Film crews and solo pilots need a small ducted camera quadcopter that can fly indoors and close to people and objects. It flies on 3.5-inch propellers, and a brush against a wall must not bring a blade tip into contact with it. It carries its own stabilised digital video unit and often a separate action camera, strapped on with the battery. It is flown in dry weather, lands on hard floors and gets knocked.

The pilot changes the camera angle between shots with a pocket key, and must reach the electronics in the field without tools. The craft needs satellite positioning and a 2.4 GHz control link. All rotors must stop on command and when that link is lost.

The video unit is given. Its camera is 20 mm wide, with M2 holes 16 mm apart on each side. Its transmitter measures 33.5 x 33.5 x 13 mm, has M2 holes on a 25.5 mm square and gives off about 8 W. It uses two 5.8 GHz antennas.

| Item | Target or limit |
|---|---|
| Yearly volume | 2,000 |
| Length x width x height, without battery and action camera | at most 240 x 260 x 95 mm |
| Mass, without battery and action camera | at most 450 g |
| Payload (battery and action camera) | 0.4 kg |
| Supply | 22.2 V six-cell pack, XT60 plug, 20 mm strap |
| Static thrust | at least twice the all-up weight |
| Blade tips | enclosed all round |
| Camera tilt | level to 30° up |
| Picture | no visible rotor vibration in hover |
| Access to the electronics | by hand, no tools |
| Rotor stop | on command and on loss of signal |

The designer's answer:

**What the rotors must lift**

I plan for 388 g of craft and 400 g of payload. That is 7.7 N, or 1.9 N a rotor in hover. Twice the weight means 3.9 N a rotor. Flight loads on the structure are therefore small. Knocks and vibration will set most sections.

I measure x forward, y left and z up, from the floor under the middle of the four rotors.

**Fitting a camera between four ducts**

A 90 mm propeller in a duct of 46.3 mm throat radius has 1.3 mm of tip clearance. With hollow walls the ring grows to 51.8 mm radius. Front and rear rotors can then stand 104 mm apart, since two rings take 103.6 mm.

A square layout would also put left and right 104 mm apart. Only 104 - 92.6 = 11.4 mm would remain between the throats, and the transmitter alone is 13 mm thick, so it would hang over the intakes. I spread the rotors sideways to 130.8 mm. That leaves 38.2 mm, and the camera cage, 36 mm over its side bulges, stands between the throats. The width becomes 130.8 + 103.6 = 234.4 mm, inside the limit.

The electronics can go on top under the battery, or down between the ducts. On top they would lift the payload by the height of the stack. Between the ducts there is a bay 22 mm high, from the cover's inner face at z 6.5 to the deck at z 28.5. The speed controller and flight controller hang there on four M2 screws on a 20 mm square, in soft grommets. The screws end 2 mm above the cover.

**One plate, with the propellers beneath it**

The motors could stand on arms with the propellers above. Each arm would then lie in the fast wake and cover about 7% of the open disc (13 x 33 mm out of the 5,870 mm² outside the motor). I hang the motors upside down under the plate, so the arm lies above the duct's mouth, where the air is still gathering speed. Thrust also presses each motor against the plate instead of pulling on its screws.

The moulded body could carry the motors itself. But moist PA6 has a modulus near 1.2 GPa against 71.7 for aluminium. An arm of equal stiffness would be 3.5 x (71.7/1.2)^(1/3) = 13.7 mm thick. So a 3.5 mm plate carries the motors, and the body only guides air and takes knocks.

An arm is 14.4 mm wide at its root, 44 mm from the motor, and 12 mm at the pad. Taken as 12 mm throughout and fixed at the root, its stiffness is 3 x 71,700 x 42.9 / 44³ = 108 N/mm. The plate behind it also bends, so I estimate 80 N/mm. A full thrust of 5.5 N then bends it 0.07 mm, little against the tip clearance. In a crash the root yields at about 503 x 29.4 / 44 = 336 N in 7075-T6, against some 184 N in 6061-T6, so I take 7075.

Carbon laminate would save about 35 g of an estimated 79 g. I keep aluminium because countersinks, 1.5 mm recesses and pressed-in nuts sit well in it, and my mass estimate with it is under the limit. The plate is milled from one side, then anodised.

**Motors and supply**

A 2105.5 stator wound for 2,450 rpm/V gives 3.9 mN m per ampere. I estimate 8 A from the battery for hovering with a lighter payload, at 1.6 N a rotor, and 51 A at full throttle. Thrust follows power to the two-thirds, so full throttle gives 1.6 x (51/8)^(2/3) = 5.5 N a rotor, or 22 N in all.

Each motor then takes 12.75 A and gives 0.050 N m, which is its lasting rating. The 28 A peak gives 0.11 N m for quick speed changes. Four such peaks would be 112 A, so the controller holds the battery current to the plug's 60 A. The tail board carries that only in bursts, so after a burst the controller lowers its limit to what the board carries steadily in a heat test. That must be at least 8 x (3.95/1.6)^(3/2) = 31 A, my estimate for a thrust of twice the weight.

No such limit stops a short in a lead or a bridge. A full pack of, say, 20 milliohms would feed it with 25.2 / 0.02 = 1,260 A. So a 60 A fuse stands on the tail board beside the plus pin. It is rated for the controller's full limit and is there to blow on a short.

Each shaft runs in two 683 bearings. Thrust pushes its 4.2 mm collar up against the lower inner ring, so the screw at the top carries no thrust. An O-ring under that screw's washer preloads the bearings. The propeller sits on a 1.5 mm pin and two M2 screws. These have a nylon patch and go in without thread lock, because the propellers are polycarbonate.

**A quiet picture**

I could float only the camera. Floating the transmitter with it doubles the video mass on the dampers to about 32 g, which lowers their natural frequency by nearly √2 for the same rubber. It also keeps the short video cable from crossing the soft joint.

Two glass-filled nylon carriers clamp both units. Six hollow silicone dampers hold the carriers in two milled 6061 cheeks, 2.5 mm thick. The carriers have 1 mm of sideways room at the front. The camera turns on its lower side screws, while the upper ones run in arc slots of 16 mm radius that end at 0° and 35°. Windows in the cheeks let a key reach all four.

**Opening the belly by hand**

Screws would hold the bottom cover well but need a tool. I use two front tabs and two latches that are pinched together. Each bolt overlaps its catch by 1.3 mm and travels 2 mm. The spring between them has a rate of 70,000 x 0.35⁴ / (8 x 2.65³ x 11) = 0.64 N/mm, so it pushes with 2.0 N at rest and 4.6 N with both latches pinched. The control receiver rides on the cover. Its lead is 90 mm long and coiled, so the cover comes right off with it plugged in.

**Making 2,000 a year**

The body, covers, canopy and carriers are injection moulded. The body parts at the throat. Its ducts widen slightly both ways from there, so they need no slides. PA6 suits the knocks. Feet and antenna holders are TPU. The plate, cheeks and latch keeper are milled, the motor's round parts turned, and the latches cut from an extruded section. The capacitor holder and antenna mount are printed in nylon powder.

I buy stators, magnets, bearings, propellers, dampers, receivers and the video unit.

**Wires and aerials**

Three leads run under each arm in a clear cover and are soldered to the speed controller. The battery socket is soldered to a board in the tail with the fuse and an anti-spark switch, and two heavy leads go forward from it. The video lead has a loop of slack for the dampers.

The plate stops at x -79, so the satellite receiver behind it has no plate above or below it. The control antenna sits behind the tail, and the video antennas lean up and back from the cage.

**Assembly and service**

Motors, the two stacked boards and the motor leads go on the plate first, and the plate is lowered onto the body. Tail board, tail cap and satellite cover follow, then the finished camera module, the bottom cover and last the propellers. Propellers come off from below with two screws each. A new motor means soldering three leads, which I accept to save plugs.

**Check against the brief**

- Volume: the processes suit 2,000 a year; not costed.
- Size: met, 211 x 234 x 84 mm over the antennas.
- Mass: not shown. I planned 388 g, but my estimate piece by piece is nearer 410 g, too close to 450 g to call before a craft is weighed. If it is over, the plate must become carbon.
- Payload: the deck, pads and rails are laid out for 0.4 kg; flight with it is to be tested.
- Supply: met. The XT60 socket is in the deck, and the passage under each rail is at least 28 mm wide for the 20 mm strap.
- Thrust: 22 / 7.9 = 2.8 times the weight by estimate, with the craft at 410 g; to be tested.
- Blade tips: met. They sweep z 8.8 to 11.5, and the duct wall runs from z 5 to 17. Its rim stands 6.8 mm outside them, which keeps a flat wall away. How far a brush bends the ring into the 1.3 mm tip clearance has to be worked out. The ducts are open above and below, so fingers can still get in. A yellow label on the satellite cover, just behind the battery socket, tells the pilot to pull the battery plug before reaching near them, and never to catch the craft in flight. The manual must say the same. Neither protects bystanders, so I ask the buyer whether the ducts need guards, which the model lacks.
- Tilt: range met, 0° to 35°. The tilt and pivot screws still come with thread lock, which the first change of angle breaks; they must get a nylon patch instead.
- Picture: to be tested. I estimate an arm resonance near 280 Hz, which the rotors pass through below hover speed, so each bell is balanced with putty inside its rim before it joins its motor.
- Access: met for the flight controller, its plugs and the control receiver, by pinching two latches. Missed for the speed controller, which lies behind the flight controller, and for the satellite receiver, whose cover has two screws. That cover must snap on instead; where its hooks go, how far they bend and whether they hold in a knock have still to be worked out. The speed controller's leads are soldered anyway, so I ask the buyer whether it may stay behind its four nuts. The video unit and the tail board's upper side, with the fuse, are missed too; I ask the same about them.
- Rotor stop: the arming switch or a lost signal stops all four bridges; to be tested.
- Heat: the cage has louvres and windows for the transmitter's 8 W; its temperature in hover and on the floor is to be measured.
- Landings and knocks: not shown. I need a drop height from the buyer to test feet, ducts and latches.
- Satellite and control links: both receivers are fitted; reception while the video unit sends is to be tested.

Other weak spots remain. The fuse must be tested to ride out 60 A peaks and to break the current of a shorted pack. It doesn't guard the tail board against a lasting 60 A, which could start a fire; only the controller's falling limit does, and the heat test that sets it is still to be done. The motors are unsealed.

The model below doesn't have the snap-on satellite cover or the patched camera screws yet. The fuse's tests, the tail board's heat test and the buyer's answers hold up its release; the satellite cover and the rings' bending must be settled before the moulds for that cover and the body are cut.

design.py (build123d, millimetres) builds the pieces and their assembly, and ends with product, the parts list, where each made piece names the folder of its shop programs. Its other words: bodies: what moves as one, the first standing still; joins: how the copies of a body hold; joints: a tree, each at 0 in the pose drawn; holds_by: the pair that keeps a setting, or hand, or load; stops: copies that meet at the end of a range; springs: their two ends; cables: drawn only; order: each copy with the way it comes from, and how far; show: about six seconds of the product at work; carries: the load of its use; yearly: how many are made in a year; spec: the ratings, loads, sizes and flows of such a product; drives: what moves each axis; tools: tool points with their payload; balances: it walks, flies, swims or balances. Part 1 of 3:

FILE: design.py
"""Ducted 3.5-inch pusher camera quadcopter. x forward, y left, z up from the floor."""

import functools
from math import acos, asin, atan2, cos, degrees, hypot, radians, sin, sqrt, tan

from build123d import *


# ---- Layout
MOTOR_X, MOTOR_Y = 52, 65.4
BELLY_Z = 5  # underside of ducts and cover
PLATE_Z, PLATE_T = 28.5, 3.5
DECK_Z = PLATE_Z + PLATE_T
ARM_ANGLE = 45
DRAFT, SHUT_OFF = 1, 4  # the second where a mould's halves shut on each other
WALL = 1.5
M2, M2_CLEAR, M2_TAP, M2_PITCH = 2, 2.2, 1.6, 0.4
TAP_RUN_OUT, DRILL_POINT = 1.2, M2_TAP / 2 * tan(radians(20))
PILOT = 1.7  # for thread-forming screws of 2 mm
INSERT_D, INSERT_L, INSERT_HOLE_L = 3, 4, 5.5

# ---- Duct body
THROAT_R, THROAT_Z = 46.3, 10.5  # the skirt ends and the mould parts at the throat
RING_R, RING_TOP, MOUTH_R, RIM_ROUND = 51.8, 17, 49, 0.8
DUCT_WALL_R, DUCT_WALL_Z, CROWN_WALL_R, CEILING_Z = 47.8, 12, 48.9, 15
HUMP_WALL_R, HUMP_ROUND = 46.9, 2.2
WAIST_R = 50
FRONT_WEB_R, FRONT_WEB_ANGLE, FRONT_WEB_Y = 18, 35, 18
REAR_WEB_R, REAR_WEB_ANGLE, REAR_WEB_Y = 14, 40, 16.5
FRONT_SKIRT_Y, REAR_SKIRT_Y = 44, 38
RAMP = [(30.5, PLATE_Z), (45, 19.6), (68, 12.5)]  # y, z of the side ramps
HORN_X, HORN_LEAN = 42.5, 23
TAIL_PLAN = [(-50, 19.6), (-79, 16.9), (-105, 15.3)]
TAIL_BREAK_X, TAIL_END_X, TAIL_SLOPE = -88.5, -103.5, 15
TAIL_UNDERCUT = [(-102.4, 21), (-100.2, 21), (-93, BELLY_Z)]
TAIL_ROOM_X = -101
SHOULDER_X, SHOULDER_Y, SHOULDER_Z = -88, 18.7, 21
TROUGH = [(29, 11.4), (72, 11.4), (76, 8), (92.6, 8)]
CHIN = [(91.9, 16.5, RING_TOP), (99.4, 5.8, RING_TOP), (100, 5.8, 16), (98.8, 10.4, 13), (92.6, 17.6, THROAT_Z), (95.6, 7.6, BELLY_Z), (92, 16.5, BELLY_Z)]
CHIN_ROOM_X = 92.2  # the chin's pocket widens from here, a wall ahead of the hollow round each nose foot
CHIN_ROOM = [(CHIN_ROOM_X, 7.5, 6.5), (94.4, 7, 6.5), (97.2, 7.4, 13), (98.2, 5, 16), (98.3, 5.1, 18), (94, 11.4, 18), (93.9, 11, 12), (CHIN_ROOM_X, 7.9, 18)]
NOSE_WINDOW_X, NOSE_WINDOW = 46, (30, 14)
NOSE_GRILLE_X, NOSE_SLOT, NOSE_SLOT_PITCH = 82.5, (19, 1.4), 2.5
BAY_MOUTH = [(29.5, 11.4), (22.5, 21.5), (18, 25.5), (4.5, 25.5), (3.5, 21.5), (-3.5, 21.5), (-4.5, 25.5), (-18, 25.5), (-27.5, 21.5), (-40, 15.2), (-53.5, 15.2), (-53.5, 11), (-61.5, 11), (-63, 14.4), (-77, 14.4)]
LEAD_NOTCH_W, LEAD_NOTCH_Z = 5.6, 26
RIB_T, SPINE_FROM_Y, CROSS_RIB_YS, NOSE_RIB = 1.2, 62, (66, 97), (55, 15)
BOSS_D, SMALL_BOSS_D = 6, 4.6
POST_D = 3.4  # takes the landing load off each foot
GPS_LEAD_X, GPS_LEAD_D = -82, 6
TRIANGLE, TRIANGLE_T = [(0, 84.8), (7.6, 98.6), (-7.6, 98.6)], 1
STRIP_R, STRIP_T, STRIP_Z, STRIP_W = 47.85, 1.3, 8.7, 3

# ---- Screw places in plan, left side
RAIL_Y, RAIL_FRONT_X, RAIL_REAR_X = 25, 0, -41
CAGE_SCREW, NOSE_FOOT = (38.2, 17.8), (83, 12.4)
TAIL_SCREW, HOLDER_SCREW = (-57.5, 14.8), (-47.5, 11)
SOCKET_SCREW, GPS_SCREW, BOARD_SCREW = (-69.5, 10.3), (-89.7, 13), (-85, 9.8)
SIDE_FOOT, REAR_FOOT, MOUNT_SCREW = (0, 58), (-84, 20.3), (-89.5, 8.5)
STACK_PITCH, STACK_WIDE_PITCH = 20, 25.5  # the two standard square board patterns

# ---- Top plate
ARM_PAD = [(-9.8, 6), (-7.6, 6), (-6, 7.6), (-2.4, 7.6), (-1.4, 6.9), (1.6, 6.9), (3, 8), (6.2, 8), (10.6, 2.4), (13, 0)]  # along and across the arm
ARM_ROOT_HALF, ARM_ROOT_AT = 7.2, -44
PLATE_FRONT = [(25, 7.3), (29.5, 7.3), (29.5, 11.4), (42, 11.4), (42, 19.5), (39, 20.6), (29, 24.6)]
PLATE_WAIST = [(4.5, 30), (-4.5, 30)]
PLATE_REAR = [(-32.2, 23), (-34.6, 23), (-35.8, 27.7), (-43.6, 27.7), (-47.8, 18.6), (-79, 16.6)]
PLATE_ROUND = 1.1
PLATE_SLOTS = [
    [(-4.5, 14.5), (3.8, 14.5), (7, 18), (-1.2, 18)],
    [(-28.8, 18), (-25, 14.2), (-17.5, 14.2), (-21.3, 18)],
    [(16.4, 19), (19.2, 15.6), (24.4, 20.8), (21.8, 25.2)],
    [(-55.5, 6.3), (-52, 2.8), (-45.2, 2.8), (-41.7, 6.3)],
]
PAD_HOLE_D, MOTOR_PCD = 6, 12  # four M2 on a 12 mm circle
RECESS_W, RECESS_DEPTH = 4.2, 1.5
SINK_D = 4.5
SOCKET_L, SOCKET_W, SOCKET_PIN_PITCH, SOCKET_PIN_D = 15.8, 8.2, 7.2, 3.5  # XT60
RIVET_NUT_D, RIVET_NUT_KNURL = 3.2, 0.1  # the knurl stands this much over the drilled hole
RAIL_FOOT, RAIL_FOOT_T, RAIL_W, RAIL_BAR_W, RAIL_H, RAIL_BAR_T, RAIL_RELIEF = 3, 3, 4.8, 3.2, 6.6, 2.6, 14
BATTERY_PAD = [(-44.5, 14.2), (-39, 14.2), (-33.5, 6.7), (-27.5, 6.7), (-21.5, 12.6), (-18, 12.6), (-12, 6.7), (-4, 6.7), (0, 12.8), (6.2, 12.8), (0, 1.6), (-37.5, 1.6)]
BATTERY_PAD_T, BATTERY_PAD_ROUND = 3, 0.6
CHANNEL_L, CHANNEL_W, CHANNEL_H, CHANNEL_T, CHANNEL_AT = 29, 10, 2.9, 1.1, 15

# ---- Motor 2105.5
BASE_D, BASE_T, TUBE_D, LEDGE_D = 15.6, 3.5, 9, 9.8
BEARING_ID, BEARING_OD, BEARING_W, INNER_RING_D = 3, 7, 3, 4.3  # 683
BASE_BORE_D = 6
STATOR_D, STATOR_H, STATOR_Z, TEETH, TOOTH_W = 21, 5.5, 17.3, 12, 2
UPPER_BEARING_Z = 25.2
AIR_GAP, MAGNET_T, MAGNET_H, POLES, MAGNET_ARC = 0.2, 0.8, 6.2, 14, 21
YOKE_OD, YOKE_ID, YOKE_Z, YOKE_H = 25, 23.1, 15.8, 8.2
CAP_Z, CAP_HUB_D, CAP_HUB_H, CAP_RIM_Z, CAP_SPIGOT_H, CAP_WEB_Z, CAP_WEB_T, CAP_RIM_ID = 13.3, 10.8, 3, 14.8, 1.1, 14, 1.5, 21.4
CROWN_H, CROWN_TOOTH_W = 1.2, 0.8  # the teeth that space the magnets
SPOKES, SPOKE_W, SPOKE_WINDOW_R = 6, 1.8, (5.8, 10.2)
PRESS, YOKE_PRESS = 0.02, 0.06
SHAFT_D, SHAFT_SEAT_D, COLLAR_D, PIN_D, PIN_L, SHAFT_THREAD_L = 3, 8.4, 4.2, 1.5, 3.5, 4.4
SHAFT_FLANGE_D, SHAFT_FLANGE_T, PROP_THREAD_L, PROP_RUN_OUT = 9.6, 0.7, 2.6, 0.6
WASHER_T, BREAK = 0.3, 0.2
JOURNAL_PLAY, ORING_CORD, ORING_GAP = 0.01, 0.8, 0.65  # the shaft slides in its bearings, and an O-ring under the washer preloads them
PROP_D, PROP_HUB_D, PROP_HUB_H, PROP_SCREW_PITCH = 90, 12, 5, 5  # T-mount: 1.5 mm pin and two M2
BLADE = [(3.5, 2.6, 2.6, 3, 1.5), (8, 4.2, 4.6, 4, 1.3), (14, 6.6, 6.4, 5.6, 1.1), (22, 8, 6.2, 6.4, 1), (30, 8.2, 5.4, 5.6, 0.9), (38, 7.2, 5, 4, 0.7), (44.6, 5.2, 4.8, 2.6, 0.5)]  # radius, lead, trail, rise, thickness

# ---- Camera cage; sketched in side view (x, height), thickness outward from the middle
CHEEK_IN, CHEEK_OUT, LUG_IN, BULGE_OUT, WING_OUT, FOOT_OUT = 12.5, 15, 9.5, 18, 17.5, 20.4
CHEEK_TOP = [(68, 52.7), (94.5, 49.8)]
CHEEK = [(102.6, 24), (100, 18.2), (90, 18.2), (88.8, RING_TOP), (49.5, RING_TOP), (47, 19), (43, 29), (43, DECK_Z), (33, DECK_Z), (33, 38.5), (29.5, 42.5), (29.5, 51), (32.5, 52), (37, 52), (42, 49.5), (45, 49.5), (46, 51.5), (59.5, 51.5), (62, 48), (67, 48)]
RAIL_TOP_Z = 20.2
CHEEK_WINDOWS = [
    [(68.8, 39.6), (79, 48.2), (88.5, 47), (91.6, 36.8)],
    [(74.3, 36.2), (92.6, 33.6), (96.3, 25), (95.8, RAIL_TOP_Z), (80, RAIL_TOP_Z)],
    [(35.3, 48.8), (38.8, 48.8), (43.4, 44.5), (42, 40.3), (37.3, 40.3)],
]
CHEEK_ROUND, CHEEK_CHAMFER = 1.1, 0.7
CHEEK_GROOVE, CHEEK_GROOVE_W, RELIEF = [(73, 39.7), (94.8, 37)], 2, 0.4
LOUVRE_X, LOUVRE_Z, LOUVRE_LEAN, LOUVRE_L, LOUVRE_H, LOUVRE_PITCH, LOUVRES = 64, 21, 20, 8.8, 2.8, 4.4, 4
BULGE_W, BULGE_Z, BULGE_TOP, FIN_L = 14.4, 21, 39.5, 12
BULGE_POCKET = [(47.6, 31.6), (54.4, 31.6), (57.4, 22.4), (51, 22.4)]
BRIGHT_FROM_X, BRIGHT_TO_Z = 80, 24.6
CAGE_FOOT_W, CAGE_FOOT_T = 5.4, 2.7
WING_X, LUG_X, LUG_DROP = (76, 88.6), (79, 95.6), 0.7
BAR_AT, BAR_D, BAR_MID_D, BAR_MID_L, BAR_THREAD_L = (99.1, 21.7), 4, 4.5, 11, 5
CANOPY_SCREW, HOLDER_FIX, HOLDER_PEG = (73.7, 49.2), (47, 46.7), (64.5, 44)
BRIDGE_X, BRIDGE_T, BRIDGE_SCREW, BRIDGE_BOSS = 29.5, 3, (12.1, 47.7), (4.1, 5.4)
BRIDGE_THREAD_L, BRIDGE_RUN_OUT = 2.6, 0.6
BRIDGE = [(9, 45.5), (10.5, 44.7), (13.5, 44.7), (15, 43), (17, 43), (17, 51), (19, 56), (17.8, 57), (15, 52), (13.3, 52), (5.8, 59.7)]
BRIDGE_WINDOW = [(8.3, 48.2), (9.3, 51), (4.8, 56)]
DAMPERS_ACROSS, DAMPER_UPRIGHT = [(55, 46), (52.7, 26.6)], (92.4, 12.4)  # the lower cross damper
DAMPER_NECK_D, DAMPER_NECK_L, DAMPER_BALL_D, DAMPER_BALL_L, DAMPER_HEAD_D, DAMPER_HEAD_L = 2.8, 2, 5, 3.1, 4.2, 0.8
DAMPER_BORE_D, DAMPER_WALL, DAMPER_LEAD_IN, FORK_GAP = 1.2, 0.8, 0.4, (2.2, 3.2)
DAMPER_SEAT = CHEEK_IN + DAMPER_NECK_L
CANOPY_RIDGE = [(96.3, 4.3, 56.3), (83.5, 4.6, 59.3), (69.5, 4.6, 59.7)]
CANOPY_EAVES = [(93.7, 10.9), (82, 12.6), (68.4, 12.6)]
CANOPY_FLANGE_T, CANOPY_TAB_OUT, CANOPY_DROP = 1.3, 17.5, 1.7
CANOPY_TAB = [(68.4, 53.8), (79.6, 52.6), (79.4, 50.4), (75, 45.6), (71, 45.6)]
CANOPY_VENT, CANOPY_SLAT_W, CANOPY_SLAT_PITCH = [(71.8, 7.6), (73.4, 9.8), (79.4, 9.8), (82.8, 5.8)], 1.3, 3.7
HOLDER_T = 2
HOLDER = [(45.6, 51.5), (44, 47), (48, 41.5), (52, 41.5), (51.2, 49.4), (59.2, 49.4), (61.2, 41.3), (66, 41.3), (68.6, 45.5), (67.2, 51.5)]
HOLDER_FACET = [(62, 42.3), (65.4, 42.3), (67.2, 45.3), (61.2, 45.3)]
ANTENNA_ROOT, ANTENNA_SPLAY, ANTENNA_RISE = (62.5, 52.7, 16.8), 27.5, 34.5
STEM_FROM, STEM_D, STEM_L, ANTENNA_D, ANTENNA_L = 3, 3.3, 28.5, 14.2, 17
STALK_W, STALK_T, STALK_FROM, STALK_TO, STALK_WINDOW, EYE = 7, 2.9, -3.4, 16.5, (4, 13.5), (8, 12.4)
STALK_END_LEAN, GROOVE_FROM, GROOVE_R = 0.45, -1, (STEM_D - 0.3) / 2

# ---- Video unit
CAMERA_PIVOT, CAMERA_HOLES, CAMERA_W, CAMERA_H = (85, 28.5), 16, 20, 23.2  # 20 mm camera seat
CAMERA_TILT, CAMERA_TILT_MIN, CAMERA_TILT_MAX, CAMERA_THREAD_L = 20, 0, 35, 3.2
CAMERA_BACK, CAMERA_FRONT, HOOD_FROM, HOOD_TO, GLASS_D = -8, 5.5, 11.5, 16.3, 15
VTX_AT, VTX_SIDE, VTX_T = (50, 34.5), 33.5, 13
CARRIER_OUT = CHEEK_IN - DAMPER_BALL_L
CARRIER_IN = CARRIER_OUT - DAMPER_NECK_L
CARRIER_REAR = [(35, 49.9), (66.8, 49.9), (66.8, 19.1), (35, 19.1)]
HEAD_RECESS_R, HEAD_RECESS = 3.2, 0.9  # leaves the dampers their travel at the rear screws
CARRIER_WINDOWS = [[(39, 43.5), (50, 43.5), (52, 41.5), (62, 41.5), (62, 31.5), (49.5, 31.5), (46.5, 25.5), (39, 25.5)]]
CARRIER_FRONT = [(64.8, 44.5), (72, 47.6), (88, 47.6), (90.5, 38), (90, 31), (95.6, 28.5), (95.6, 23.3), (82, 23.3), (79.5, 26), (79.5, 37), (72, 38), (68.5, 27), (64.8, 27)]
PIVOT_BOSS_R, PIVOT_BOSS_OUT = 5, 13.5

# ---- Tail
GPS_FLANGE_T, GPS_FLANGE_X = 2.5, -79.3
GPS_ROOF = [(-83, 9.4, 37.6), (-102, 9.6, 31.8)]
GPS_NOSE, GPS_HALF_W, GPS_WALL = (-75, 8.2, 32.9), 10.7, 1.2
GPS_SIDE, GPS_T = 16, 4
LABEL_SIZE = (17, 17, 0.2)  # the warning on the satellite cover's roof
FUNCTION_X, FUNCTION_HALF_W, FUNCTION_Z, BOARD_T = (-99.2, -57), 12.8, 14, 1.6
FUSE_AT, FUSE_SIZE = (-71, -9.3), (12, 6, 4)  # on the function board, beside the plus pin and under the socket
PORT_X, PORT_Z, USB_Y, USB_MOUTH, LAMP_Y, LAMP_D = -100.6, 17.2, -4.1, (9.6, 4), 5.8, 2.6  # USB-C, its mouth flush with the tail cap
CAP_HALF_W, CAP_TOP_Z, CAP_SILL_Z, CAP_T = 13.3, 20.7, 12, 1.2
T_ANTENNA_AT, T_ANTENNA_SPAN, T_ROD_D, CLIP_Y, CLIP_T, MOUNT_T = (-104.5, 8.8), 54, 2, 9, 2.2, 4.5
CLIP_ROOT_Y, CLIP_CRANK_X, CLIP_SLIT = 5.5, (-98, -101), (5, 0.6)

# ---- Bay
ESC_X, ESC_W, FC_X, FC_W, BOARD_HOLE_D = (-27, 21), 42, (-19.5, 19.5), 34, 3  # the battery pads stand out behind the flight controller
GROMMET_D, GROMMET_TOP, GROMMET_BOTTOM = 4.4, 4, 2.2
GROMMET_L = GROMMET_TOP + BOARD_T + GROMMET_BOTTOM
ESC_Z = PLATE_Z - GROMMET_TOP - BOARD_T
FC_Z = ESC_Z - GROMMET_L
CAPACITOR_D, CAPACITOR_L, CAPACITOR_X, CAPACITOR_Z = 10, 20, -50, 21.5
RECEIVER_X, RECEIVER_SIZE = -63, (10, 18, 3)
PHASE_PITCH, PHASE_PAD_Y, BATTERY_PAD_AT, CAPACITOR_PAD_AT = 5.8, 19.2, (-23.4, 7.4), (-24.5, 2.5)  # solder pads on the speed controller
LEAD_HOLE_D, CAPACITOR_HOLE_D, STACK_SCREW_L, LOCK_NUT_H = 2.8, 0.9, 22, 2.8
POLARITY = [(-1, "red"), (1, "black")]  # sides of plus and minus: the XT60's square end, on the right, is plus
FEED_PAD_AT, STRIP_PAD_AT, STRIP_PAD_PITCH = (-60.4, 9.2), (-79, 10.8), 2.2  # solder pads on the function board
ESC_PLUG_Y, VIDEO_PLUG_Y, LINK_PLUG_Y, RECEIVER_PLUG_Y, GPS_PLUG_Y, PLUG_H, PLUG_PITCH = 0, -11.5, -6.5, 3.5, 11.5, 3, 1  # JST SH, all facing the bottom cover

# ---- Bottom cover
COVER_T, COVER_GAP, COVER_WING_Y, COVER_REAR_X, COVER_REAR_Y = 1.5, 0.35, 65, -92.5, 13.6
COVER_TOP = BELLY_Z + COVER_T
COVER_PANELS = [
    [(23, 11), (19, 6), (13, 6), (7, 20.5), (-7, 20.5), (-14, 4.5), (-25, 4.5), (-33, 16), (-16, 27), (-5, 42), (5, 42), (13, 28)],
    [(-44, 4.5), (-44, 9), (-49, 13), (-56, 13), (-63, 7), (-63, 4.5)],
]
PANEL_DEPTH, VENT_D, VENT_PITCH, VENT_Y = 0.3, 2.6, 4.8, 8
GRILLE_X, GRILLE_SLOT, GRILLE_PITCH, GRILLE_PANEL = -76, (15, 2.2), 4.5, (19, 28)
TAB_Y, TAB_W, TAB_REACH = 8.6, 4, 2
FOOT_D, NOSE_FOOT_D, FOOT_SEAT_Z, FOOT_BOSS_TOP = 7, 8.6, 3.6, 12
LATCH_X, LATCH_W, LATCH_H, LATCH_TRAVEL, LATCH_PLAY = -37, 10, 4.7, 2, 0.3
LATCH_IN, LATCH_BUTTON_W, LATCH_BODY_OUT, LATCH_TIP, LATCH_BOLT_T = 2.6, 3, 9.7, 11.8, 2.3
CATCH_W, CATCH_NOSE_Y, CATCH_STEM_Y = 8, 10.5, (12.2, 14)
LEAD_IN_ANGLE, LEAD_IN_LAND, OVERTRAVEL = 58, 0.3, 0.4  # bolt and catch; the cover presses in this much past flush
COVER_PAD_D, COVER_PAD_T, COVER_PAD_GAP = 4, 2, 1.4  # foam on the feet's bosses holds the bolts down on their catches
GUIDE_Y, GUIDE_D, GUIDE_SLOT_W, GUIDE_HEAD_D = 7.8, 3, 3.4, 3.6
COVER_RIB_T, COVER_RIB_H = 1, 4.2
COVER_RIBS = [[(-86.5, 15.2), (-30, 15.2), (-14.5, 19.5), (14.5, 19.5), (26, 15.2)], *([(x, 0), (x, 19.5), SIDE_FOOT] for x in (14.5, -14.5))]
KEEPER_SCREW_Y, KEEPER_T = 16.8, 1.5
KEEPER_Z = COVER_TOP + LATCH_H + LATCH_PLAY
KEEPER_ROOM, KEEPER_ROOM_TOP = (10, 8), 16  # in the rear ducts' walls, for the keeper's ends and their nuts
SPRING_D, SPRING_WIRE, SPRING_SEAT, SPRING_FREE, SPRING_COILS = 3, 0.35, 2, 12.3, 11
SPRING_L = 2 * (LATCH_IN + SPRING_SEAT)

MOTORS = [(MOTOR_X, MOTOR_Y), (MOTOR_X, -MOTOR_Y), (-MOTOR_X, -MOTOR_Y), (-MOTOR_X, MOTOR_Y)]
UP = (Align.CENTER, Align.CENTER, Align.MIN)
DOWN = (Align.CENTER, Align.CENTER, Align.MAX)


def pair(point):
    """A point and its image on the right side."""
    return [tuple(point), (point[0], -point[1], *point[2:])]


def both_sides(points):
    """A closed outline, or a set of corners, from its left half."""
    return [*points, *(pair(p)[1] for p in reversed(points) if p[1])]


def across(points):
    """A closed outline that is symmetric about its upright axis."""
    return [*points, *((-a, b) for a, b in reversed(points))]


def polar(centre, radius, angle):
    return (centre[0] + radius * cos(radians(angle)), centre[1] + radius * sin(radians(angle)))


def shape(points, radius=0, plane=Plane.XY):
    """A face through these corners, all rounded by radius."""
    turning = sum(a[0] * b[1] - b[0] * a[1] for a, b in zip(points, [*points[1:], points[0]]))
    corners = [Vector(p) for p in (points if turning > 0 else points[::-1])]
    if not radius:
        return plane * Face(Wire.make_polygon(corners))
    rounds = []
    for before, corner, after in zip([corners[-1], *corners], corners, [*corners[1:], corners[0]]):
        u, v = (before - corner).normalized(), (after - corner).normalized()
        half = radians(u.get_angle(v)) / 2
        r = min(radius, 0.48 * tan(half) * min((before - corner).length, (after - corner).length))
        rounds.append((corner + u * (r / tan(half)), corner + (u + v).normalized() * (r / sin(half) - r), corner + v * (r / tan(half))))
    edges = [e for a, b in zip(rounds, [*rounds[1:], rounds[0]]) for e in (Edge.make_three_point_arc(*a), Edge.make_line(a[2], b[0]))]
    return plane * Face(Wire(edges))


def level(z):
    return Plane.XY.offset(z)


def slot(length, width, at=(0, 0), angle=0):
    with BuildSketch() as outline:
        with Locations(at):
            SlotOverall(length, width, rotation=angle)
    return outline.face()


def arc(centre, radius, start, end):
    return Edge.make_three_point_arc(*(polar(centre, radius, a) for a in (start, (start + end) / 2, end)))


def faceted(corners):
    """The convex solid round these corners."""
    with BuildPart() as solid:
        ConvexPolyhedron([tuple(c) for c in corners])
    return solid.part


def drafted(face, height, draft=DRAFT):
    """A level face drawn up, or down if height is negative, narrowing as it goes."""
    solid = Solid.extrude_taper(face if face.normal_at().Z > 0 else -face, (0, 0, abs(height)), draft)
    return solid if height > 0 else solid.mirror(level(face.center().Z))


def hanging_boss(diameter, top, bottom):
    return Solid.make_cone(diameter / 2 - (top - bottom) * tan(radians(DRAFT)), diameter / 2, top - bottom, level(bottom))


def turned(points):
    """A solid of revolution about z through (radius, z) corners."""
    return Solid.revolve(shape(points, plane=Plane.XZ), 360, Axis.Z)


# ---------------------------------------------------------------- duct body
WAIST_ANGLE = degrees(acos(MOTOR_X / (RING_R + WAIST_R)))
WAIST_CENTRE = (0, MOTOR_Y + (RING_R + WAIST_R) * sin(radians(WAIST_ANGLE)))


def flank(inset, start, end):
    """The arcs round both left rings and the waist, from an angle on the front ring to one on the rear ring."""
    return [
        arc(MOTORS[0], RING_R - inset, start, 180 - WAIST_ANGLE),
        arc(WAIST_CENTRE, WAIST_R + inset, -WAIST_ANGLE, WAIST_ANGLE - 180),
        arc(MOTORS[3], RING_R - inset, WAIST_ANGLE, end),
    ]


def plan(inset, z):
    """The body's outline from above."""
    front = polar(MOTORS[0], RING_R + FRONT_WEB_R, -FRONT_WEB_ANGLE)
    rear = polar(MOTORS[3], RING_R + REAR_WEB_R, 180 + REAR_WEB_ANGLE)
    front_r, rear_r = FRONT_WEB_R + inset, REAR_WEB_R + inset
    left = [
        arc(front, front_r, 180 + degrees(asin((front[1] - FRONT_WEB_Y) / FRONT_WEB_R)), 180 - FRONT_WEB_ANGLE),
        *flank(inset, -FRONT_WEB_ANGLE, 180 + REAR_WEB_ANGLE),
        arc(rear, rear_r, REAR_WEB_ANGLE, -degrees(asin((rear[1] - REAR_WEB_Y) / REAR_WEB_R))),
    ]
    ends = [Edge.make_line(*pair(tuple(p))) for p in (left[0] @ 0, left[-1] @ 1)]
    return level(z) * Face(Wire([*left, *ends, *(e.mirror(Plane.XZ) for e in left)]))


def tail_top(x):
    return PLATE_Z + (x - TAIL_BREAK_X) * tan(radians(TAIL_SLOPE))


def hump_plan(inset, z):
    reach = RAMP[-1][0] - 1
    half = [(MOTOR_X, reach), (TAIL_PLAN[0][0], reach), *((x, y - inset) for x, y in TAIL_PLAN)]
    return shape(both_sides(half), plane=level(z))


def hump_side(inset, rear):
    """The hump in side view, drawn across the whole body."""
    lean = tan(radians(HORN_LEAN))
    corners = [(HORN_X - inset + PLATE_Z * lean, 0), (HORN_X - inset + inset * lean, PLATE_Z - inset), (TAIL_BREAK_X, PLATE_Z - inset), *rear]
    return Solid.extrude(shape(corners, plane=Plane.XZ.offset(-100)), (0, -200, 0))


def hump_ramps(drop):
    face = shape(across([(RAMP[-1][0], 0), *((y, z - drop) for y, z in reversed(RAMP))]))
    for (y, _), radius in zip(RAMP, (4, 30)):
        face = face.fillet_2d(radius, [v for v in face.vertices() if abs(abs(v.X) - y) < 1e-6])
    return Solid.extrude(Plane.YZ.offset(-120) * face, (240, 0, 0))


def duct_throat():
    """Widens a little both ways from the throat."""
    return turned([(0, 0), (THROAT_R + 0.2, 0), (THROAT_R, THROAT_Z), (HUMP_WALL_R, PLATE_Z + 1), (0, PLATE_Z + 1)])


def duct_wall():
    return turned([(0, 0), (DUCT_WALL_R - 0.15, 0), (DUCT_WALL_R, DUCT_WALL_Z), (CROWN_WALL_R, CEILING_Z - 0.2), (CROWN_WALL_R + 0.2, PLATE_Z + 1), (0, PLATE_Z + 1)])


def keeper_room():
    """Beside the left end of the latches' keeper, the duct's wall stays thin up to above the nut."""
    height = KEEPER_ROOM_TOP - DUCT_WALL_Z
    with BuildPart() as part:
        with BuildSketch(level(DUCT_WALL_Z)):
            with Locations((LATCH_X, KEEPER_SCREW_Y)):
                Rectangle(*KEEPER_ROOM)
            with Locations(MOTORS[3]):
                Circle(DUCT_WALL_R, mode=Mode.SUBTRACT)
        extrude(amount=height, taper=DRAFT)
    return part.part


@functools.cache
def hump():
    """Rises between the rings to the top plate and runs out into the tail."""
    with BuildPart() as part:
        add(drafted(hump_plan(0, THROAT_Z), PLATE_Z))
        add(hump_ramps(-0.01), mode=Mode.INTERSECT)
        with Locations(*MOTORS):
            add(duct_throat(), mode=Mode.SUBTRACT)
        on_duct = lambda p: abs(hypot(abs(p.X) - MOTOR_X, abs(p.Y) - MOTOR_Y) - THROAT_R) < 1
        fillet([e for e in part.edges() if on_duct(e @ 0.5) and (e @ 0.5).Z > 13 and abs((e % 0.5).Z) < 0.8], HUMP_ROUND)
        add(hump_side(0, [(TAIL_END_X, tail_top(TAIL_END_X)), *TAIL_UNDERCUT, (TAIL_UNDERCUT[-1][0], 0)]), mode=Mode.INTERSECT)
    return part.part


def along_arm(motor, along, sideways=0):
    """A place measured from a motor's axis, outward along its arm and across it."""
    turn = radians(ARM_ANGLE)
    x, y = along * cos(turn) - sideways * sin(turn), along * sin(turn) + sideways * cos(turn)
    return (motor[0] + x * motor[0] / MOTOR_X, motor[1] + y * motor[1] / MOTOR_Y)


def arm_heading(motor):
    return degrees(atan2(motor[1] / MOTOR_Y, motor[0] / MOTOR_X))


def trough(grow, floor):
    """The well in the nose in which the transmitter hangs; it widens upward, and its open end leans back into the bay."""
    half = [(x, y + grow) for x, y in [(0, TROUGH[0][1]), *TROUGH[1:]]]
    well = drafted(shape(both_sides(half), plane=level(PLATE_Z + 0.5)), floor - PLATE_Z - 0.5, 0.6)
    end = Plane((TROUGH[0][0], 0, COVER_TOP), z_dir=(cos(radians(SHUT_OFF)), 0, sin(radians(SHUT_OFF))))
    return well.split(end)


@functools.cache
def body_skin():
    with BuildPart() as part:
        add(drafted(plan(0, THROAT_Z), RING_TOP - THROAT_Z))
        fillet([e for e in part.edges().group_by(Axis.Z)[-1] if e.geom_type == GeomType.CIRCLE], RIM_ROUND)
        with BuildSketch(Plane.XZ) as mouth:
            with BuildLine():
                Polyline((MOUTH_R, RING_TOP), (MOUTH_R + 1, RING_TOP + 0.5), (0, RING_TOP + 0.5), (0, THROAT_Z + 0.5), (THROAT_R - 0.1, THROAT_Z + 0.5))
                RadiusArc((THROAT_R - 0.1, THROAT_Z + 0.5), (MOUTH_R, RING_TOP), 9)
            make_face()
        flare = revolve(mouth.sketch, Axis.Z, mode=Mode.PRIVATE)
        with Locations(*MOTORS):
            add(flare, mode=Mode.SUBTRACT)
        # the skirt reaches the belly beside nose and tail
        skirt = drafted(plan(0, THROAT_Z), BELLY_Z - THROAT_Z)
        for x, y in ((85, FRONT_SKIRT_Y), (-80, REAR_SKIRT_Y)):
            add(skirt & faceted([(x + dx, side * (y + dy), z) for dx in (-20, 20) for side in (1, -1) for dy, z in ((0, BELLY_Z - 1), (3, THROAT_Z + 1))]))
        keel = drafted(hump_plan(0, THROAT_Z), BELLY_Z - THROAT_Z)
        add(keel & hump_side(0, [(TAIL_END_X, tail_top(TAIL_END_X)), *TAIL_UNDERCUT, (TAIL_UNDERCUT[-1][0], 0)]))
        with Locations((0, 0, BELLY_Z)):
            Box(100, 2 * RAMP[0][0], THROAT_Z - BELLY_Z, align=UP)
            with Locations((60, 0)):
                Box(60, 2 * FRONT_WEB_Y + 12, THROAT_Z - BELLY_Z, align=UP)
        with Locations(*MOTORS):
            add(duct_wall() & Solid.make_cylinder(RING_R, THROAT_Z - BELLY_Z, level(BELLY_Z)))
        add(hump())
        add(faceted(both_sides(CHIN)))
        shoulder = shape(across([(SHOULDER_Y + 0.3, RING_TOP - 5), (SHOULDER_Y, SHOULDER_Z)]))
        shoulder = shoulder.fillet_2d(2.4, shoulder.vertices().group_by(Axis.Y)[-1])
        add(Solid.extrude(Pos(SHOULDER_X - 2.5) * Rot(0, 8, 0) * (Plane.YZ * shoulder), (32, 0, -1)))
        with Locations(*MOTORS):
            add(duct_throat(), mode=Mode.SUBTRACT)
    return part.part


@functools.cache
def body_room():
    """What is cored out from below, with ribs and bosses left standing."""
    with BuildPart() as part:
        add(drafted(plan(WALL - 0.3, 0), CEILING_Z))
        inner = drafted(hump_plan(WALL - 0.2, 0), PLATE_Z) & hump_ramps(WALL + 0.2)
        add(inner & hump_side(WALL + 0.2, [(TAIL_ROOM_X + 0.1, tail_top(TAIL_ROOM_X) - WALL), (TAIL_ROOM_X - 0.3, 0)]))
        add(Solid.extrude(shape(both_sides(BAY_MOUTH), plane=level(PLATE_Z - 3)), (0, 0, 3)))
        with Locations(*MOTORS):
            add(duct_wall(), mode=Mode.SUBTRACT)
        add([keeper_room(), keeper_room().mirror(Plane.XZ)])
        add(trough(WALL, -1), mode=Mode.SUBTRACT)
        for side in (1, -1):
            with BuildSketch(level(CEILING_Z + 1)) as ribs:
                with Locations((0, side * (SPINE_FROM_Y + CROSS_RIB_YS[1]) / 2)):
                    Rectangle(RIB_T, CROSS_RIB_YS[1] - SPINE_FROM_Y)
                for y, length in zip(CROSS_RIB_YS, (10, 35)):
                    with Locations((0, side * y)):
                        Rectangle(length, RIB_T)
            add(drafted(ribs.sketch.face(), COVER_TOP + OVERTRAVEL - CEILING_Z - 1, 0.6), mode=Mode.SUBTRACT)
            with BuildSketch(level(CEILING_Z + 1)) as rib:
                with Locations((NOSE_RIB[0], side * NOSE_RIB[1])):
                    Rectangle(RIB_T, 7)
            add(drafted(rib.sketch.face(), BELLY_Z - CEILING_Z - 2, 0.6), mode=Mode.SUBTRACT)
        with Locations(*COVER_FEET):
            add(hanging_boss(POST_D, CEILING_Z + 1, FOOT_BOSS_TOP + COVER_PAD_GAP), mode=Mode.SUBTRACT)
        with Locations(*INSERT_PLACES):
            add(hanging_boss(BOSS_D, PLATE_Z, PLATE_Z - INSERT_HOLE_L - 1.2), mode=Mode.SUBTRACT)
        with Locations(*pair(GPS_SCREW)):
            add(hanging_boss(SMALL_BOSS_D, PLATE_Z - 1, PLATE_Z - 7.5), mode=Mode.SUBTRACT)
        with Locations(*pair(BOARD_SCREW)):
            add(hanging_boss(SMALL_BOSS_D, PLATE_Z - 1, FUNCTION_Z + BOARD_T), mode=Mode.SUBTRACT)
        with Locations(*pair(NOSE_FOOT)):
            add(hanging_boss(BOSS_D + 0.8, CEILING_Z + 1, BELLY_Z), mode=Mode.SUBTRACT)
    return part.part


@functools.cache
def body_pockets():
    """What is sunk in from above."""
    pockets = [trough(0, COVER_TOP), faceted(both_sides(CHIN_ROOM))]
    pockets.append(Solid.extrude(shape(both_sides([(NOSE_WINDOW_X - NOSE_WINDOW[0] / 2, NOSE_WINDOW[1] / 2), (NOSE_WINDOW_X + NOSE_WINDOW[0] / 2, NOSE_WINDOW[1] / 2)]), 2.5, level(BELLY_Z)), (0, 0, 2)))
    for k in range(-2, 3):
        pockets.append(Solid.extrude(level(BELLY_Z) * slot(*NOSE_SLOT, (NOSE_GRILLE_X, k * NOSE_SLOT_PITCH)), (0, 0, 2)))
    for turn in (0, 180):
        pockets.append(Solid.extrude(Rot(0, 0, turn) * shape(TRIANGLE, 1, level(RING_TOP - TRIANGLE_T)), (0, 0, 2)))
    for motor in MOTORS:
        corners = [along_arm(motor, a, side * LEAD_NOTCH_W / 2) for a, side in ((-44, 1), (-66, 1), (-66, -1), (-44, -1))]
        pockets.append(drafted(shape(corners, plane=level(LEAD_NOTCH_Z)), 4, -SHUT_OFF))
    pockets += [Solid.make_cylinder(INSERT_D / 2, INSERT_HOLE_L, Plane((*p, PLATE_Z - INSERT_HOLE_L))) for p in INSERT_PLACES]
    pockets += [Solid.make_cylinder(PILOT / 2, 6, Plane((*p, PLATE_Z - 6))) for p in pair(GPS_SCREW)]
    pockets += [Pos(*p) * hanging_boss(M2_CLEAR + 0.4, RING_TOP, BELLY_Z) for p in pair(NOSE_FOOT)]
    pockets.append(Solid.make_cylinder(GPS_LEAD_D / 2, 2.5, Plane((GPS_LEAD_X, 0, PLATE_Z - 2.5))))
    return pockets


def board_pilots():
    return [Solid.make_cylinder(PILOT / 2, 5.5, Plane((*p, FUNCTION_Z + BOARD_T))) for p in pair(BOARD_SCREW)]


INSERT_PLACES = [*pair(CAGE_SCREW), *pair((RAIL_FRONT_X, RAIL_Y)), *pair(TAIL_SCREW)]


@functools.cache
def make_duct_body():
    with BuildPart() as part:
        add(body_skin())
        add(body_room(), mode=Mode.SUBTRACT)
        add(body_pockets(), mode=Mode.SUBTRACT)
        add(board_pilots(), mode=Mode.SUBTRACT)
    return part.part


def make_triangle():
    with BuildPart() as part:
        with BuildSketch():
            add(shape(TRIANGLE, 1))
            offset(amount=-0.15)
        extrude(amount=TRIANGLE_T)
    return part.part


def make_light_strip():
    """Runs from the nose round both left rings."""
    with BuildPart() as part:
        inner, outer = (flank(RING_R - r, -74, 180 + REAR_WEB_ANGLE) for r in (STRIP_R, STRIP_R + STRIP_T))
        ends = [Edge.make_line(inner[0] @ 0, outer[0] @ 0), Edge.make_line(inner[-1] @ 1, outer[-1] @ 1)]
        extrude(Face(Wire([*inner, *outer, *ends])), STRIP_W, dir=(0, 0, 1))
    return part.part


# ---------------------------------------------------------------- top plate and what it carries
def arm_edge(motor, side):
    """One edge of an arm, from its root to the tip of the motor pad."""
    return [along_arm(motor, a, side * b) for a, b in [(ARM_ROOT_AT, ARM_ROOT_HALF), *ARM_PAD]]


def plate_outline():
    front, rear = MOTORS[0], MOTORS[3]
    half = [*PLATE_FRONT, *arm_edge(front, -1), *arm_edge(front, 1)[-2:0:-1], *PLATE_WAIST, *arm_edge(rear, 1)[1:], *arm_edge(rear, -1)[-2::-1], *PLATE_REAR]
    return shape(both_sides(half), PLATE_ROUND)


MOTOR_SCREWS = [polar(motor, MOTOR_PCD / 2, a) for motor in MOTORS for a in range(0, 360, 90)]
STACK_SCREWS = [(a * STACK_PITCH / 2, b * STACK_PITCH / 2) for a, b in ((1, 1), (1, -1), (-1, -1), (-1, 1))]
SUNK_SCREWS = [*pair(TAIL_SCREW), *pair(HOLDER_SCREW)]
PLATE_HOLES = [*MOTOR_SCREWS, *pair(CAGE_SCREW), *pair((RAIL_FRONT_X, RAIL_Y)), *pair(SOCKET_SCREW), *SUNK_SCREWS]


def stack_slots(width):
    reach = STACK_WIDE_PITCH / STACK_PITCH
    return [slot(hypot(x, y) * (reach - 1) + width, width, (x * (1 + reach) / 2, y * (1 + reach) / 2), degrees(atan2(y, x))) for x, y in STACK_SCREWS]


def socket_recess():
    return slot(2 * SOCKET_SCREW[1] + RECESS_W, RECESS_W, (SOCKET_SCREW[0], 0), 90)


def socket_outline(grow):
    """XT60: the plus end square, the minus end cut off at both corners."""
    w, l = SOCKET_W / 2 + grow, SOCKET_L / 2 + grow
    return shape(across([(w, -l), (w, l - 2.6 - grow * 0.6), (w - 2.6 - grow * 0.6, l)]), max(1 + grow, 0.3))


@functools.cache
def make_top_plate():
    with BuildPart() as part:
        with BuildSketch():
            add(plate_outline())
            for corners in PLATE_SLOTS:
                add([shape([(x, side * y) for x, y in corners], PLATE_ROUND) for side in (1, -1)], mode=Mode.SUBTRACT)
            add(stack_slots(M2_CLEAR), mode=Mode.SUBTRACT)
            add(Pos(SOCKET_SCREW[0], 0) * socket_outline(0.15), mode=Mode.SUBTRACT)
            with Locations(*MOTORS):
                Circle(PAD_HOLE_D / 2, mode=Mode.SUBTRACT)
            with Locations(*PLATE_HOLES):
                Circle(M2_CLEAR / 2, mode=Mode.SUBTRACT)
            with Locations(*pair((RAIL_REAR_X, RAIL_Y))):
                Circle(RIVET_NUT_D / 2, mode=Mode.SUBTRACT)
        extrude(amount=PLATE_T)
        with BuildSketch(level(PLATE_T)):
            add(stack_slots(RECESS_W))
            add(socket_recess())
        extrude(amount=-RECESS_DEPTH, mode=Mode.SUBTRACT)
        with Locations(*((*p, PLATE_T) for p in SUNK_SCREWS)):
            CounterSinkHole(M2_CLEAR / 2, SINK_D / 2, counter_sink_angle=90)
    return part.part


RAIL_HALF = (RAIL_FRONT_X - RAIL_REAR_X) / 2

def rail_side():
    foot, rise = RAIL_HALF - RAIL_FOOT, RAIL_H - RAIL_FOOT_T
    half = [(foot - RAIL_H + RAIL_BAR_T + 1.2, RAIL_H - RAIL_BAR_T), (foot, 0), (RAIL_HALF + RAIL_FOOT, 0), (RAIL_HALF + RAIL_FOOT, RAIL_FOOT_T), (foot + 0.6, RAIL_FOOT_T), (foot + 1.6 - rise, RAIL_H)]
    return shape(across(half), 0.8)


def make_strap_rail():
    """Lies on its outer face; the battery's 20 mm strap passes under the bar."""
    with BuildPart() as part:
        extrude(rail_side(), RAIL_W)
        with Locations((0, 0, RAIL_BAR_W)):
            Box(2 * RAIL_RELIEF, 3 * RAIL_H, RAIL_W, align=UP, mode=Mode.SUBTRACT)
        with Locations(*(Plane((side * RAIL_HALF, RAIL_FOOT_T, RAIL_W / 2), z_dir=(0, 1, 0)) for side in (1, -1))):
            Hole(M2_CLEAR / 2)
    return part.part


def make_battery_pad():
    with BuildPart() as part:
        extrude(shape(BATTERY_PAD, BATTERY_PAD_ROUND), BATTERY_PAD_T)
    return part.part


def channel_section():
    w, t = CHANNEL_W / 2, CHANNEL_T
    ease = CHANNEL_H * tan(radians(DRAFT))
    return across([(w - ease, -CHANNEL_H), (w, 0), (w - t, 0), (w - t - ease, t - CHANNEL_H)])


def make_lead_cover():
    with BuildPart() as part:
        extrude(shape(channel_section(), plane=Plane.YZ), CHANNEL_L)
    return part.part


def make_battery_socket():
    """XT60 panel plug; z = 0 is the flange face under the plate."""
    with BuildPart() as part:
        extrude(socket_outline(0), PLATE_T)
        extrude(socket_outline(0), -7.5)
        with BuildSketch():
            SlotCenterToCenter(2 * SOCKET_SCREW[1], 6, rotation=90)
        extrude(amount=-3.5)
        extrude(level(PLATE_T) * socket_outline(-0.8), -8, mode=Mode.SUBTRACT)
        with Locations(*pair((0, SOCKET_SCREW[1]))):
            Hole(M2 / 2)
        with Locations(*pair((0, SOCKET_PIN_PITCH / 2))):
            Hole(SOCKET_PIN_D / 2)
    return part.part


def make_socket_pin():
    with BuildPart() as part:
        add(turned([(0, -16), (SOCKET_PIN_D / 2, -16), (SOCKET_PIN_D / 2, 2.2), (1.1, 3), (0, 3)]))
        with Locations((0, 0, 3)):
            Box(0.4, 4, 5, align=DOWN, mode=Mode.SUBTRACT)
            Box(4, 0.4, 5, align=DOWN, mode=Mode.SUBTRACT)
    return part.part


# ---------------------------------------------------------------- motor; z = 0 is the floor
BASE_Z = PLATE_Z - BASE_T
CAP_TOP = CAP_Z + CAP_HUB_H
MAGNET_Z = YOKE_Z + CAP_SPIGOT_H
CROWN_TOP = MAGNET_Z + CROWN_H
PROP_SCREWS = pair((0, PROP_SCREW_PITCH / 2))
SHAFT_TOP = UPPER_BEARING_Z + BEARING_W + ORING_GAP


def base_profile():
    tube, flange, seat, bore = TUBE_D / 2, BASE_D / 2, (BEARING_OD - PRESS / 2) / 2, BASE_BORE_D / 2
    ledge = STATOR_Z + STATOR_H
    outside = [(tube - BREAK, STATOR_Z), (tube, STATOR_Z + BREAK), (tube, ledge), (LEDGE_D / 2, ledge), (LEDGE_D / 2, BASE_Z), (flange - BREAK, BASE_Z), (flange, BASE_Z + BREAK), (flange, PLATE_Z)]
    inside = [(seat + BREAK, PLATE_Z), (seat, PLATE_Z - BREAK), (seat, UPPER_BEARING_Z), (bore, UPPER_BEARING_Z), (bore, STATOR_Z + BEARING_W), (seat, STATOR_Z + BEARING_W), (seat, STATOR_Z + BREAK), (seat + BREAK, STATOR_Z)]
    return outside, inside


def make_motor_base():
    with BuildPart() as part:
        with BuildSketch(Plane.XZ):
            Polygon(*sum(base_profile(), []), align=None)
        revolve(axis=Axis.Z)
        with Locations((0, 0, PLATE_Z)), PolarLocations(MOTOR_PCD / 2, 4):
            Hole(M2 / 2, BASE_T)
    return part.part


def make_stator_core():
    with BuildPart() as part:
        with BuildSketch(level(STATOR_Z)):
            Circle(STATOR_D / 2)
            Circle(STATOR_D / 2 - 0.7, mode=Mode.SUBTRACT)
            with PolarLocations(STATOR_D / 2, TEETH, 180 / TEETH):
                Rectangle(3, 1.2, mode=Mode.SUBTRACT)
            with PolarLocations(7.7, TEETH):
                Rectangle(4.6, TOOTH_W)
            Circle(5.7)
            Circle(TUBE_D / 2 + 0.02, mode=Mode.SUBTRACT)
        extrude(amount=STATOR_H)
    return part.part


def make_winding():
    """Twelve coils and the crossovers that link them."""
    with BuildPart() as coil:
        with BuildSketch(Plane.YZ.offset(5.8)):
            RectangleRounded(2.8, STATOR_H + 2, 1)
        with BuildSketch(Plane.YZ.offset(9.5)):
            RectangleRounded(3.7, STATOR_H + 2.5, 1.3)
        loft()
        Box(22, TOOTH_W, STATOR_H, mode=Mode.SUBTRACT)
    with BuildPart() as part:
        with Locations((0, 0, STATOR_Z + STATOR_H / 2)), PolarLocations(0, TEETH):
            add(coil.part)
        top = STATOR_Z + STATOR_H
        add(turned([(5.4, top + 0.1), (6.2, top + 0.1), (6.2, top + 0.8), (5.4, top + 0.8)]))
    return part.part


def make_magnet():
    inside = STATOR_D / 2 + AIR_GAP
    with BuildPart() as part:
        with BuildSketch(Plane.XZ):
            with Locations((inside, MAGNET_Z)):
                Rectangle(MAGNET_T, MAGNET_H, align=Align.MIN)
        revolve(axis=Axis.Z, revolution_arc=MAGNET_ARC)
    return part.part


def make_yoke():
    with BuildPart() as part:
        with Locations((0, 0, YOKE_Z)):
            Cylinder(YOKE_OD / 2, YOKE_H, align=UP)
            Hole(YOKE_ID / 2)
        chamfer(part.edges().filter_by(GeomType.CIRCLE).group_by(SortBy.RADIUS)[-1].sort_by(Axis.Z)[-1], BREAK)
    return part.part


def cap_profile():
    rim, spigot, hub, bore = YOKE_OD / 2, (YOKE_ID + YOKE_PRESS) / 2, CAP_HUB_D / 2, SHAFT_SEAT_D / 2
    crown, web = spigot - BREAK, CAP_WEB_Z + CAP_WEB_T
    below = [(bore, CAP_Z), (hub, CAP_Z), (hub, CAP_WEB_Z), (rim - CAP_RIM_Z + CAP_WEB_Z, CAP_WEB_Z), (rim, CAP_RIM_Z)]
    above = [(rim, YOKE_Z), (spigot, YOKE_Z), (spigot, MAGNET_Z - BREAK), (crown, MAGNET_Z), (crown, CROWN_TOP), (CAP_RIM_ID / 2, CROWN_TOP), (CAP_RIM_ID / 2, web), (hub, web), (hub, CAP_TOP), (bore, CAP_TOP)]
    return below, above


def spoke_windows():
    inside, outside = SPOKE_WINDOW_R
    with BuildSketch() as windows:
        Circle(outside)
        Circle(inside, mode=Mode.SUBTRACT)
        with PolarLocations(outside / 2, SPOKES):
            Rectangle(outside + 2, SPOKE_W, mode=Mode.SUBTRACT)
        fillet(windows.vertices(), 1.1)
    return windows.sketch


def crown_teeth():
    """One in each gap between two magnets."""
    with BuildSketch() as teeth:
        with PolarLocations((CAP_RIM_ID + YOKE_ID) / 4, POLES, (MAGNET_ARC + 360 / POLES) / 2):
            Rectangle(YOKE_ID - CAP_RIM_ID, CROWN_TOOTH_W)
    return teeth.sketch


def make_bell_cap():
    """The magnets stand on its rim, between the teeth of its crown."""
    with BuildPart() as part:
        with BuildSketch(Plane.XZ):
            Polygon(*sum(cap_profile(), []), align=None)
        revolve(axis=Axis.Z)
        extrude(spoke_windows(), PLATE_Z, mode=Mode.SUBTRACT)
        with BuildSketch(level(MAGNET_Z)):
            Circle(YOKE_OD / 2)
            add(crown_teeth(), mode=Mode.SUBTRACT)
        extrude(amount=CROWN_H, mode=Mode.SUBTRACT)
    return part.part


def shaft_profile():
    pin, seat, collar, journal = PIN_D / 2, (SHAFT_SEAT_D + PRESS) / 2, COLLAR_D / 2, (SHAFT_D - JOURNAL_PLAY) / 2
    tip, flange, back = CAP_Z - PIN_L, SHAFT_FLANGE_D / 2, CAP_TOP + SHAFT_FLANGE_T
    head = [(0, tip), (pin - BREAK, tip), (pin, tip + BREAK), (pin, CAP_Z), (seat - BREAK, CAP_Z), (seat, CAP_Z + 2 * BREAK), (seat, CAP_TOP), (flange, CAP_TOP)]
    stem = [(flange, back), (collar, back), (collar, STATOR_Z), (journal, STATOR_Z), (journal, SHAFT_TOP - 0.15), (journal - 0.15, SHAFT_TOP), (0, SHAFT_TOP)]
    return head, stem


def make_motor_shaft():
    """Its head takes the propeller's screws, which shut the cap in between propeller and flange."""
    with BuildPart() as part:
        with BuildSketch(Plane.XZ):
            Polygon(*sum(shaft_profile(), []), align=None)
        revolve(axis=Axis.Z)
        add(tapped_hole(SHAFT_THREAD_L).moved(Pos(0, 0, SHAFT_TOP)), mode=Mode.SUBTRACT)
        add([Pos(*p, CAP_Z) * FLIP * tapped_hole(PROP_THREAD_L, PROP_RUN_OUT, point=0) for p in PROP_SCREWS], mode=Mode.SUBTRACT)
    return part.part


def tapped_hole(thread, run_out=TAP_RUN_OUT, point=DRILL_POINT):
    """A blind M2 hole down from z = 0, with the tap drill's run-out and point."""
    drill = M2_TAP / 2
    return turned([(0, 0), (M2 / 2, 0), (M2 / 2, -thread), (drill, -thread), (drill, -thread - run_out), (0, -thread - run_out - point)])


def make_ring(bore, outside, height):
    with BuildPart() as part:
        Cylinder(outside / 2, height, align=UP)
        Hole(bore / 2)
    return part.part


def make_o_ring():
    with BuildPart() as part:
        Torus((SHAFT_D + ORING_CORD) / 2, ORING_CORD / 2)
    return part.part


def make_propeller(hand):
    """90 mm, three blades; hand 1 turns anticlockwise from above. z = 0 is the face on the bell."""
    sections = []
    for radius, lead, trail, rise, thick in BLADE:
        nose, tail = Vector(radius, hand * lead, rise / 2 - 3.2), Vector(radius, -hand * trail, -rise / 2 - 3.2)
        crest = nose * 0.6 + tail * 0.4 + Vector(0, 0, 0.07 * (lead + trail))
        half = Vector(0, 0, thick / 2)
        sections.append(Wire([Edge.make_spline([nose, crest + half, tail]), Edge.make_spline([tail, crest - half, nose])]))
    with BuildPart() as part:
        Cylinder(PROP_HUB_D / 2, PROP_HUB_H, align=DOWN)
        with PolarLocations(0, 3):
            add(Solid.make_loft(sections))
        Hole(PIN_D / 2 + 0.02)
        with Locations(*PROP_SCREWS):
            Hole(M2_CLEAR / 2 - 0.05)
    return part.part


# ---------------------------------------------------------------- camera cage: the right side, z outward
def cheek_top(x):
    (x0, z0), (x1, z1) = CHEEK_TOP
    return z0 + (z1 - z0) * (x - x0) / (x1 - x0)


def leaning(x, z):
    """The point at height z on the louvres' slant through x."""
    return (x - (z - LOUVRE_Z) * tan(radians(LOUVRE_LEAN)), z)


def slanted(x0, x1, z0, z1):
    return [leaning(x0, z0), leaning(x1, z0), leaning(x1, z1), leaning(x0, z1)]


def louvre_slots():
    return [slanted(LOUVRE_X, LOUVRE_X + LOUVRE_L, z, z + LOUVRE_H) for z in (LOUVRE_Z + k * LOUVRE_PITCH for k in range(LOUVRES))]


FIN_TOP = LOUVRE_Z + (LOUVRES - 1) * LOUVRE_PITCH
FIN_BOTTOM = LOUVRE_Z + LOUVRE_H
BULGE_H = BULGE_OUT - CHEEK_OUT


def on_edge(x, z, out, way):
    """A frame on the cheek whose z points along way."""
    return Plane((x, z, out), z_dir=way)


def cheek_chamfer():
    """The bright edge, along the top and down the front."""
    outline = shape([*CHEEK_TOP, *CHEEK[:2], (BRIGHT_FROM_X - 15, CHEEK[1][1])], CHEEK_ROUND, level(CHEEK_OUT - CHEEK_CHAMFER))
    with BuildPart() as part:
        extrude(shape(box_corners(BRIGHT_FROM_X, 110, BRIGHT_TO_Z, 60), plane=level(CHEEK_OUT - CHEEK_CHAMFER)), CHEEK_CHAMFER)
        add(drafted(outline, CHEEK_CHAMFER, 45), mode=Mode.SUBTRACT)
    return part.part


@functools.cache
def make_cheek_right():
    with BuildPart() as part:
        extrude(shape([*CHEEK_TOP, *CHEEK], CHEEK_ROUND, level(CHEEK_IN)), CHEEK_OUT - CHEEK_IN)
        add(cheek_chamfer(), mode=Mode.SUBTRACT)
        # side bulge with its sloping top, and the fins that run out forward
        foot = slanted(LOUVRE_X - BULGE_W, LOUVRE_X, BULGE_Z, BULGE_TOP)
        crown = slanted(LOUVRE_X - BULGE_W, LOUVRE_X, BULGE_Z, BULGE_TOP - BULGE_H)
        add(faceted([*((*p, CHEEK_OUT) for p in foot), *((*p, BULGE_OUT) for p in crown)]))
        fins = slanted(LOUVRE_X, LOUVRE_X + FIN_L, FIN_BOTTOM, FIN_TOP)
        add(faceted([*((*p, CHEEK_OUT) for p in fins), (*fins[0], BULGE_OUT), (*fins[3], BULGE_OUT)]))
        for window in (*CHEEK_WINDOWS, *louvre_slots()):
            extrude(shape(window, CHEEK_ROUND), FOOT_OUT, mode=Mode.SUBTRACT)
        extrude(shape(BULGE_POCKET, CHEEK_ROUND, level(DAMPER_SEAT)), BULGE_H + 1, mode=Mode.SUBTRACT)
        with BuildSketch(level(CHEEK_OUT)):
            SlotArc(Edge.make_line(*CHEEK_GROOVE), CHEEK_GROOVE_W)
        extrude(amount=-RELIEF, mode=Mode.SUBTRACT)
        # feet
        extrude(cage_foot(), FOOT_OUT - CHEEK_OUT)
        extrude(cheek_wing(), WING_OUT - CHEEK_OUT)
        for lug in cheek_lugs():
            extrude(lug, CHEEK_IN - LUG_IN)
        with Locations(*((*p, CHEEK_OUT) for p in (BAR_AT, HOLDER_PEG))):
            Hole(M2_CLEAR / 2)
        with Locations(*((*p, CHEEK_OUT) for p in (CANOPY_SCREW, HOLDER_FIX))):
            Hole(M2 / 2)
        with Locations(*((*p, CHEEK_OUT) for p in DAMPERS_ACROSS)):
            CounterBoreHole(DAMPER_NECK_D / 2, DAMPER_HEAD_D / 2 + 0.4, CHEEK_OUT - DAMPER_SEAT)
        with Locations(*(on_edge(*p, CHEEK_IN, (0, 0, -1)) for p in DAMPERS_ACROSS)):
            CounterSinkHole(DAMPER_NECK_D / 2, DAMPER_NECK_D / 2 + DAMPER_LEAD_IN, DAMPER_NECK_L, 90)
        with Locations(on_edge(CAGE_SCREW[0], DECK_Z + CAGE_FOOT_T, CAGE_SCREW[1], (0, 1, 0))):
            Cylinder(M2_CLEAR / 2, CAGE_FOOT_T, align=DOWN, mode=Mode.SUBTRACT)
        with Locations(on_edge(NOSE_FOOT[0], RAIL_TOP_Z, NOSE_FOOT[1], (0, 1, 0))):
            Cylinder(M2 / 2, 4, align=DOWN, mode=Mode.SUBTRACT)
        with Locations(on_edge(DAMPER_UPRIGHT[0], RAIL_TOP_Z, DAMPER_UPRIGHT[1], (0, 1, 0))):
            Cylinder(DAMPER_NECK_D / 2, 4, align=DOWN, mode=Mode.SUBTRACT)
        add(on_edge(BRIDGE_X, BRIDGE_SCREW[1], BRIDGE_SCREW[0], (-1, 0, 0)) * tapped_hole(BRIDGE_THREAD_L, BRIDGE_RUN_OUT), mode=Mode.SUBTRACT)
    return part.part


def box_corners(x0, x1, z0, z1):
    return [(x0, z0), (x1, z0), (x1, z1), (x0, z1)]


def cage_foot():
    return shape(box_corners(CAGE_SCREW[0] - CAGE_FOOT_W / 2, CAGE_SCREW[0] + CAGE_FOOT_W / 2, DECK_Z, DECK_Z + CAGE_FOOT_T), 0.4, level(CHEEK_OUT))


def cheek_wing():
    x0, x1 = WING_X
    return shape([(x0, RING_TOP), (x1 - 0.6, RING_TOP), (x1 - 2, RING_TOP + 2), (x0 + 2, RING_TOP + 2)], 0.3, level(CHEEK_OUT))
